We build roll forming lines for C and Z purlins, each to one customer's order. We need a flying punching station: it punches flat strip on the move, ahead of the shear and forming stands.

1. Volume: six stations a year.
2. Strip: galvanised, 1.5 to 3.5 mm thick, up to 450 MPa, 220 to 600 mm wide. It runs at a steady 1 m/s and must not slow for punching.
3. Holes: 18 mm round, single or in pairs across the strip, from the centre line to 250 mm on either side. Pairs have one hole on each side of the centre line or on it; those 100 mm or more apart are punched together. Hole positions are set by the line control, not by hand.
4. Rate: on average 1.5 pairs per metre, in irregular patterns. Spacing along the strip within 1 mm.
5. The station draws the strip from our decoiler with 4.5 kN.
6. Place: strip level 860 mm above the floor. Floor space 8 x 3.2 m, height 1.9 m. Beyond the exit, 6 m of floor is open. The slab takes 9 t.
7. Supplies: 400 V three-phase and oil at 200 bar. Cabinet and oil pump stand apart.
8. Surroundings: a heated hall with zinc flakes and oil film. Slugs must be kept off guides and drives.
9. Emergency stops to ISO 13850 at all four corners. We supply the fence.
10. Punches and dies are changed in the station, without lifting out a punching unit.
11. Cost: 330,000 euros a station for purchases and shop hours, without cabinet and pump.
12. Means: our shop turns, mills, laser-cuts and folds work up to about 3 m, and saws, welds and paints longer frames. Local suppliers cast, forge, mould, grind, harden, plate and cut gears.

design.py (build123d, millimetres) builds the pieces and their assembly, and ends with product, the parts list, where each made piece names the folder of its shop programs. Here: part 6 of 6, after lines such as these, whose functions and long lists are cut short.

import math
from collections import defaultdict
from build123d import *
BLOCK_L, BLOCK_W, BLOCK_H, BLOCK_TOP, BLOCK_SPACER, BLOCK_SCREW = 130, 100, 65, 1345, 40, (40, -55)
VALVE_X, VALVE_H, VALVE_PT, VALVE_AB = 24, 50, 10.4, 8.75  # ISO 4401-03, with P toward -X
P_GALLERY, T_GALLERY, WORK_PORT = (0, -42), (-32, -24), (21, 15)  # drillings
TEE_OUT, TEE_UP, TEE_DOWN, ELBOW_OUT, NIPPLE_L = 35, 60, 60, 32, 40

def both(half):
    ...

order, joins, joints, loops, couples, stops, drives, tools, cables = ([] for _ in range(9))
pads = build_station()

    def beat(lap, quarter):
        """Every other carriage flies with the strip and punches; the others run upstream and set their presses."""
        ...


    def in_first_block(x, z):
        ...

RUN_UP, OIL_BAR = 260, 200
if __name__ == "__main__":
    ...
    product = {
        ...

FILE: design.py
        # The cabinet and the oil pump stand apart; all that comes from them ends at the seven base connectors and the five oil bulkheads.
        # 400 V three-phase, 80 A, from the mains through the main switch, 80 A fuses and two safety contactors, to one DC link with its chopper and braking resistor:
        #   20 travel servos, 2.5 A and 7.5 A peak each: a 9 A axis driver; orange 4 x 1.5 mm2 with a brake pair
        #   10 width servos, 1.1 A and 3.3 A peak each: a 4.5 A axis driver; the same cable
        #   the feed motor, 11 A and 21 A peak: a 25 A inverter; orange 4 x 2.5 mm2
        # 24 V, 40 A, from the cabinet's supply, with a 10 A fuse for each carriage:
        #   30 servo brakes, 0.5 A each, and the feed brake, 2 A (black cable): the brake output of each driver
        #   20 valve coils, 1.25 A each, 20 punch switches, 10 strip sensors and 4 gap sensors: the boxes on the posts; black or grey 3-core, then the grey bus cable
        #     (the safety controller stops two carriages that close faster than their brakes can hold in the gap)
        #   5 home switches: drivers' inputs; 2 overtravel switches: the safety controller; black 3-core through the near beam
        #   the measuring wheel's encoder and the edge sensor, 0.1 A each: the motion controller, which slaves the carriages to the strip; grey cable
        #   4 stop buttons, 2 NC contacts each: the safety controller, which opens the contactors, lets the brakes close and dumps the oil; grey cable
        #   the line's fence, which keeps hands from carriages and rolls, is in that circuit too; it is no part of the station
        # 10 V, 0.1 A, from each driver: its absolute encoder; green cable, grey at the feed motor. The feed motor's fan is on its shaft.
        # Earth: a green-yellow lead to the bed and one to each carriage, and a core in each motor's cable.
        # Oil, 200 bar, relieved at 210 at the pump: a pressure and a tank hose to each valve block, two hoses from each valve to its cylinder.
        "cables": cables,
        "order": order,
        "show": [beat(lap, quarter) for lap in range(4) for quarter in range(4)],  # the strip never stops
        "stands": False,
        "mounted": pads,  # each is levelled by its screw and held down by an M20 floor anchor, which belongs to the foundation and is left out
        "spec": {
            "grams": 7500000,
            "volts": 400,
            "loads": [{"in": "Valve block-1", "bar": OIL_BAR}, {"joint": "press 1 near ram", "newtons": 89000}],  # an 18 mm hole in 3.5 mm of 450 MPa
            "flows": [{"of": "oil", "bar": OIL_BAR, "bore": 6, "in": in_first_block(BLOCK_L / 2 + TEE_OUT, P_GALLERY[1] - TEE_DOWN + 3), "out": in_first_block(x, -3)} for x in both(VALVE_X - VALVE_PT)],
        },
    }
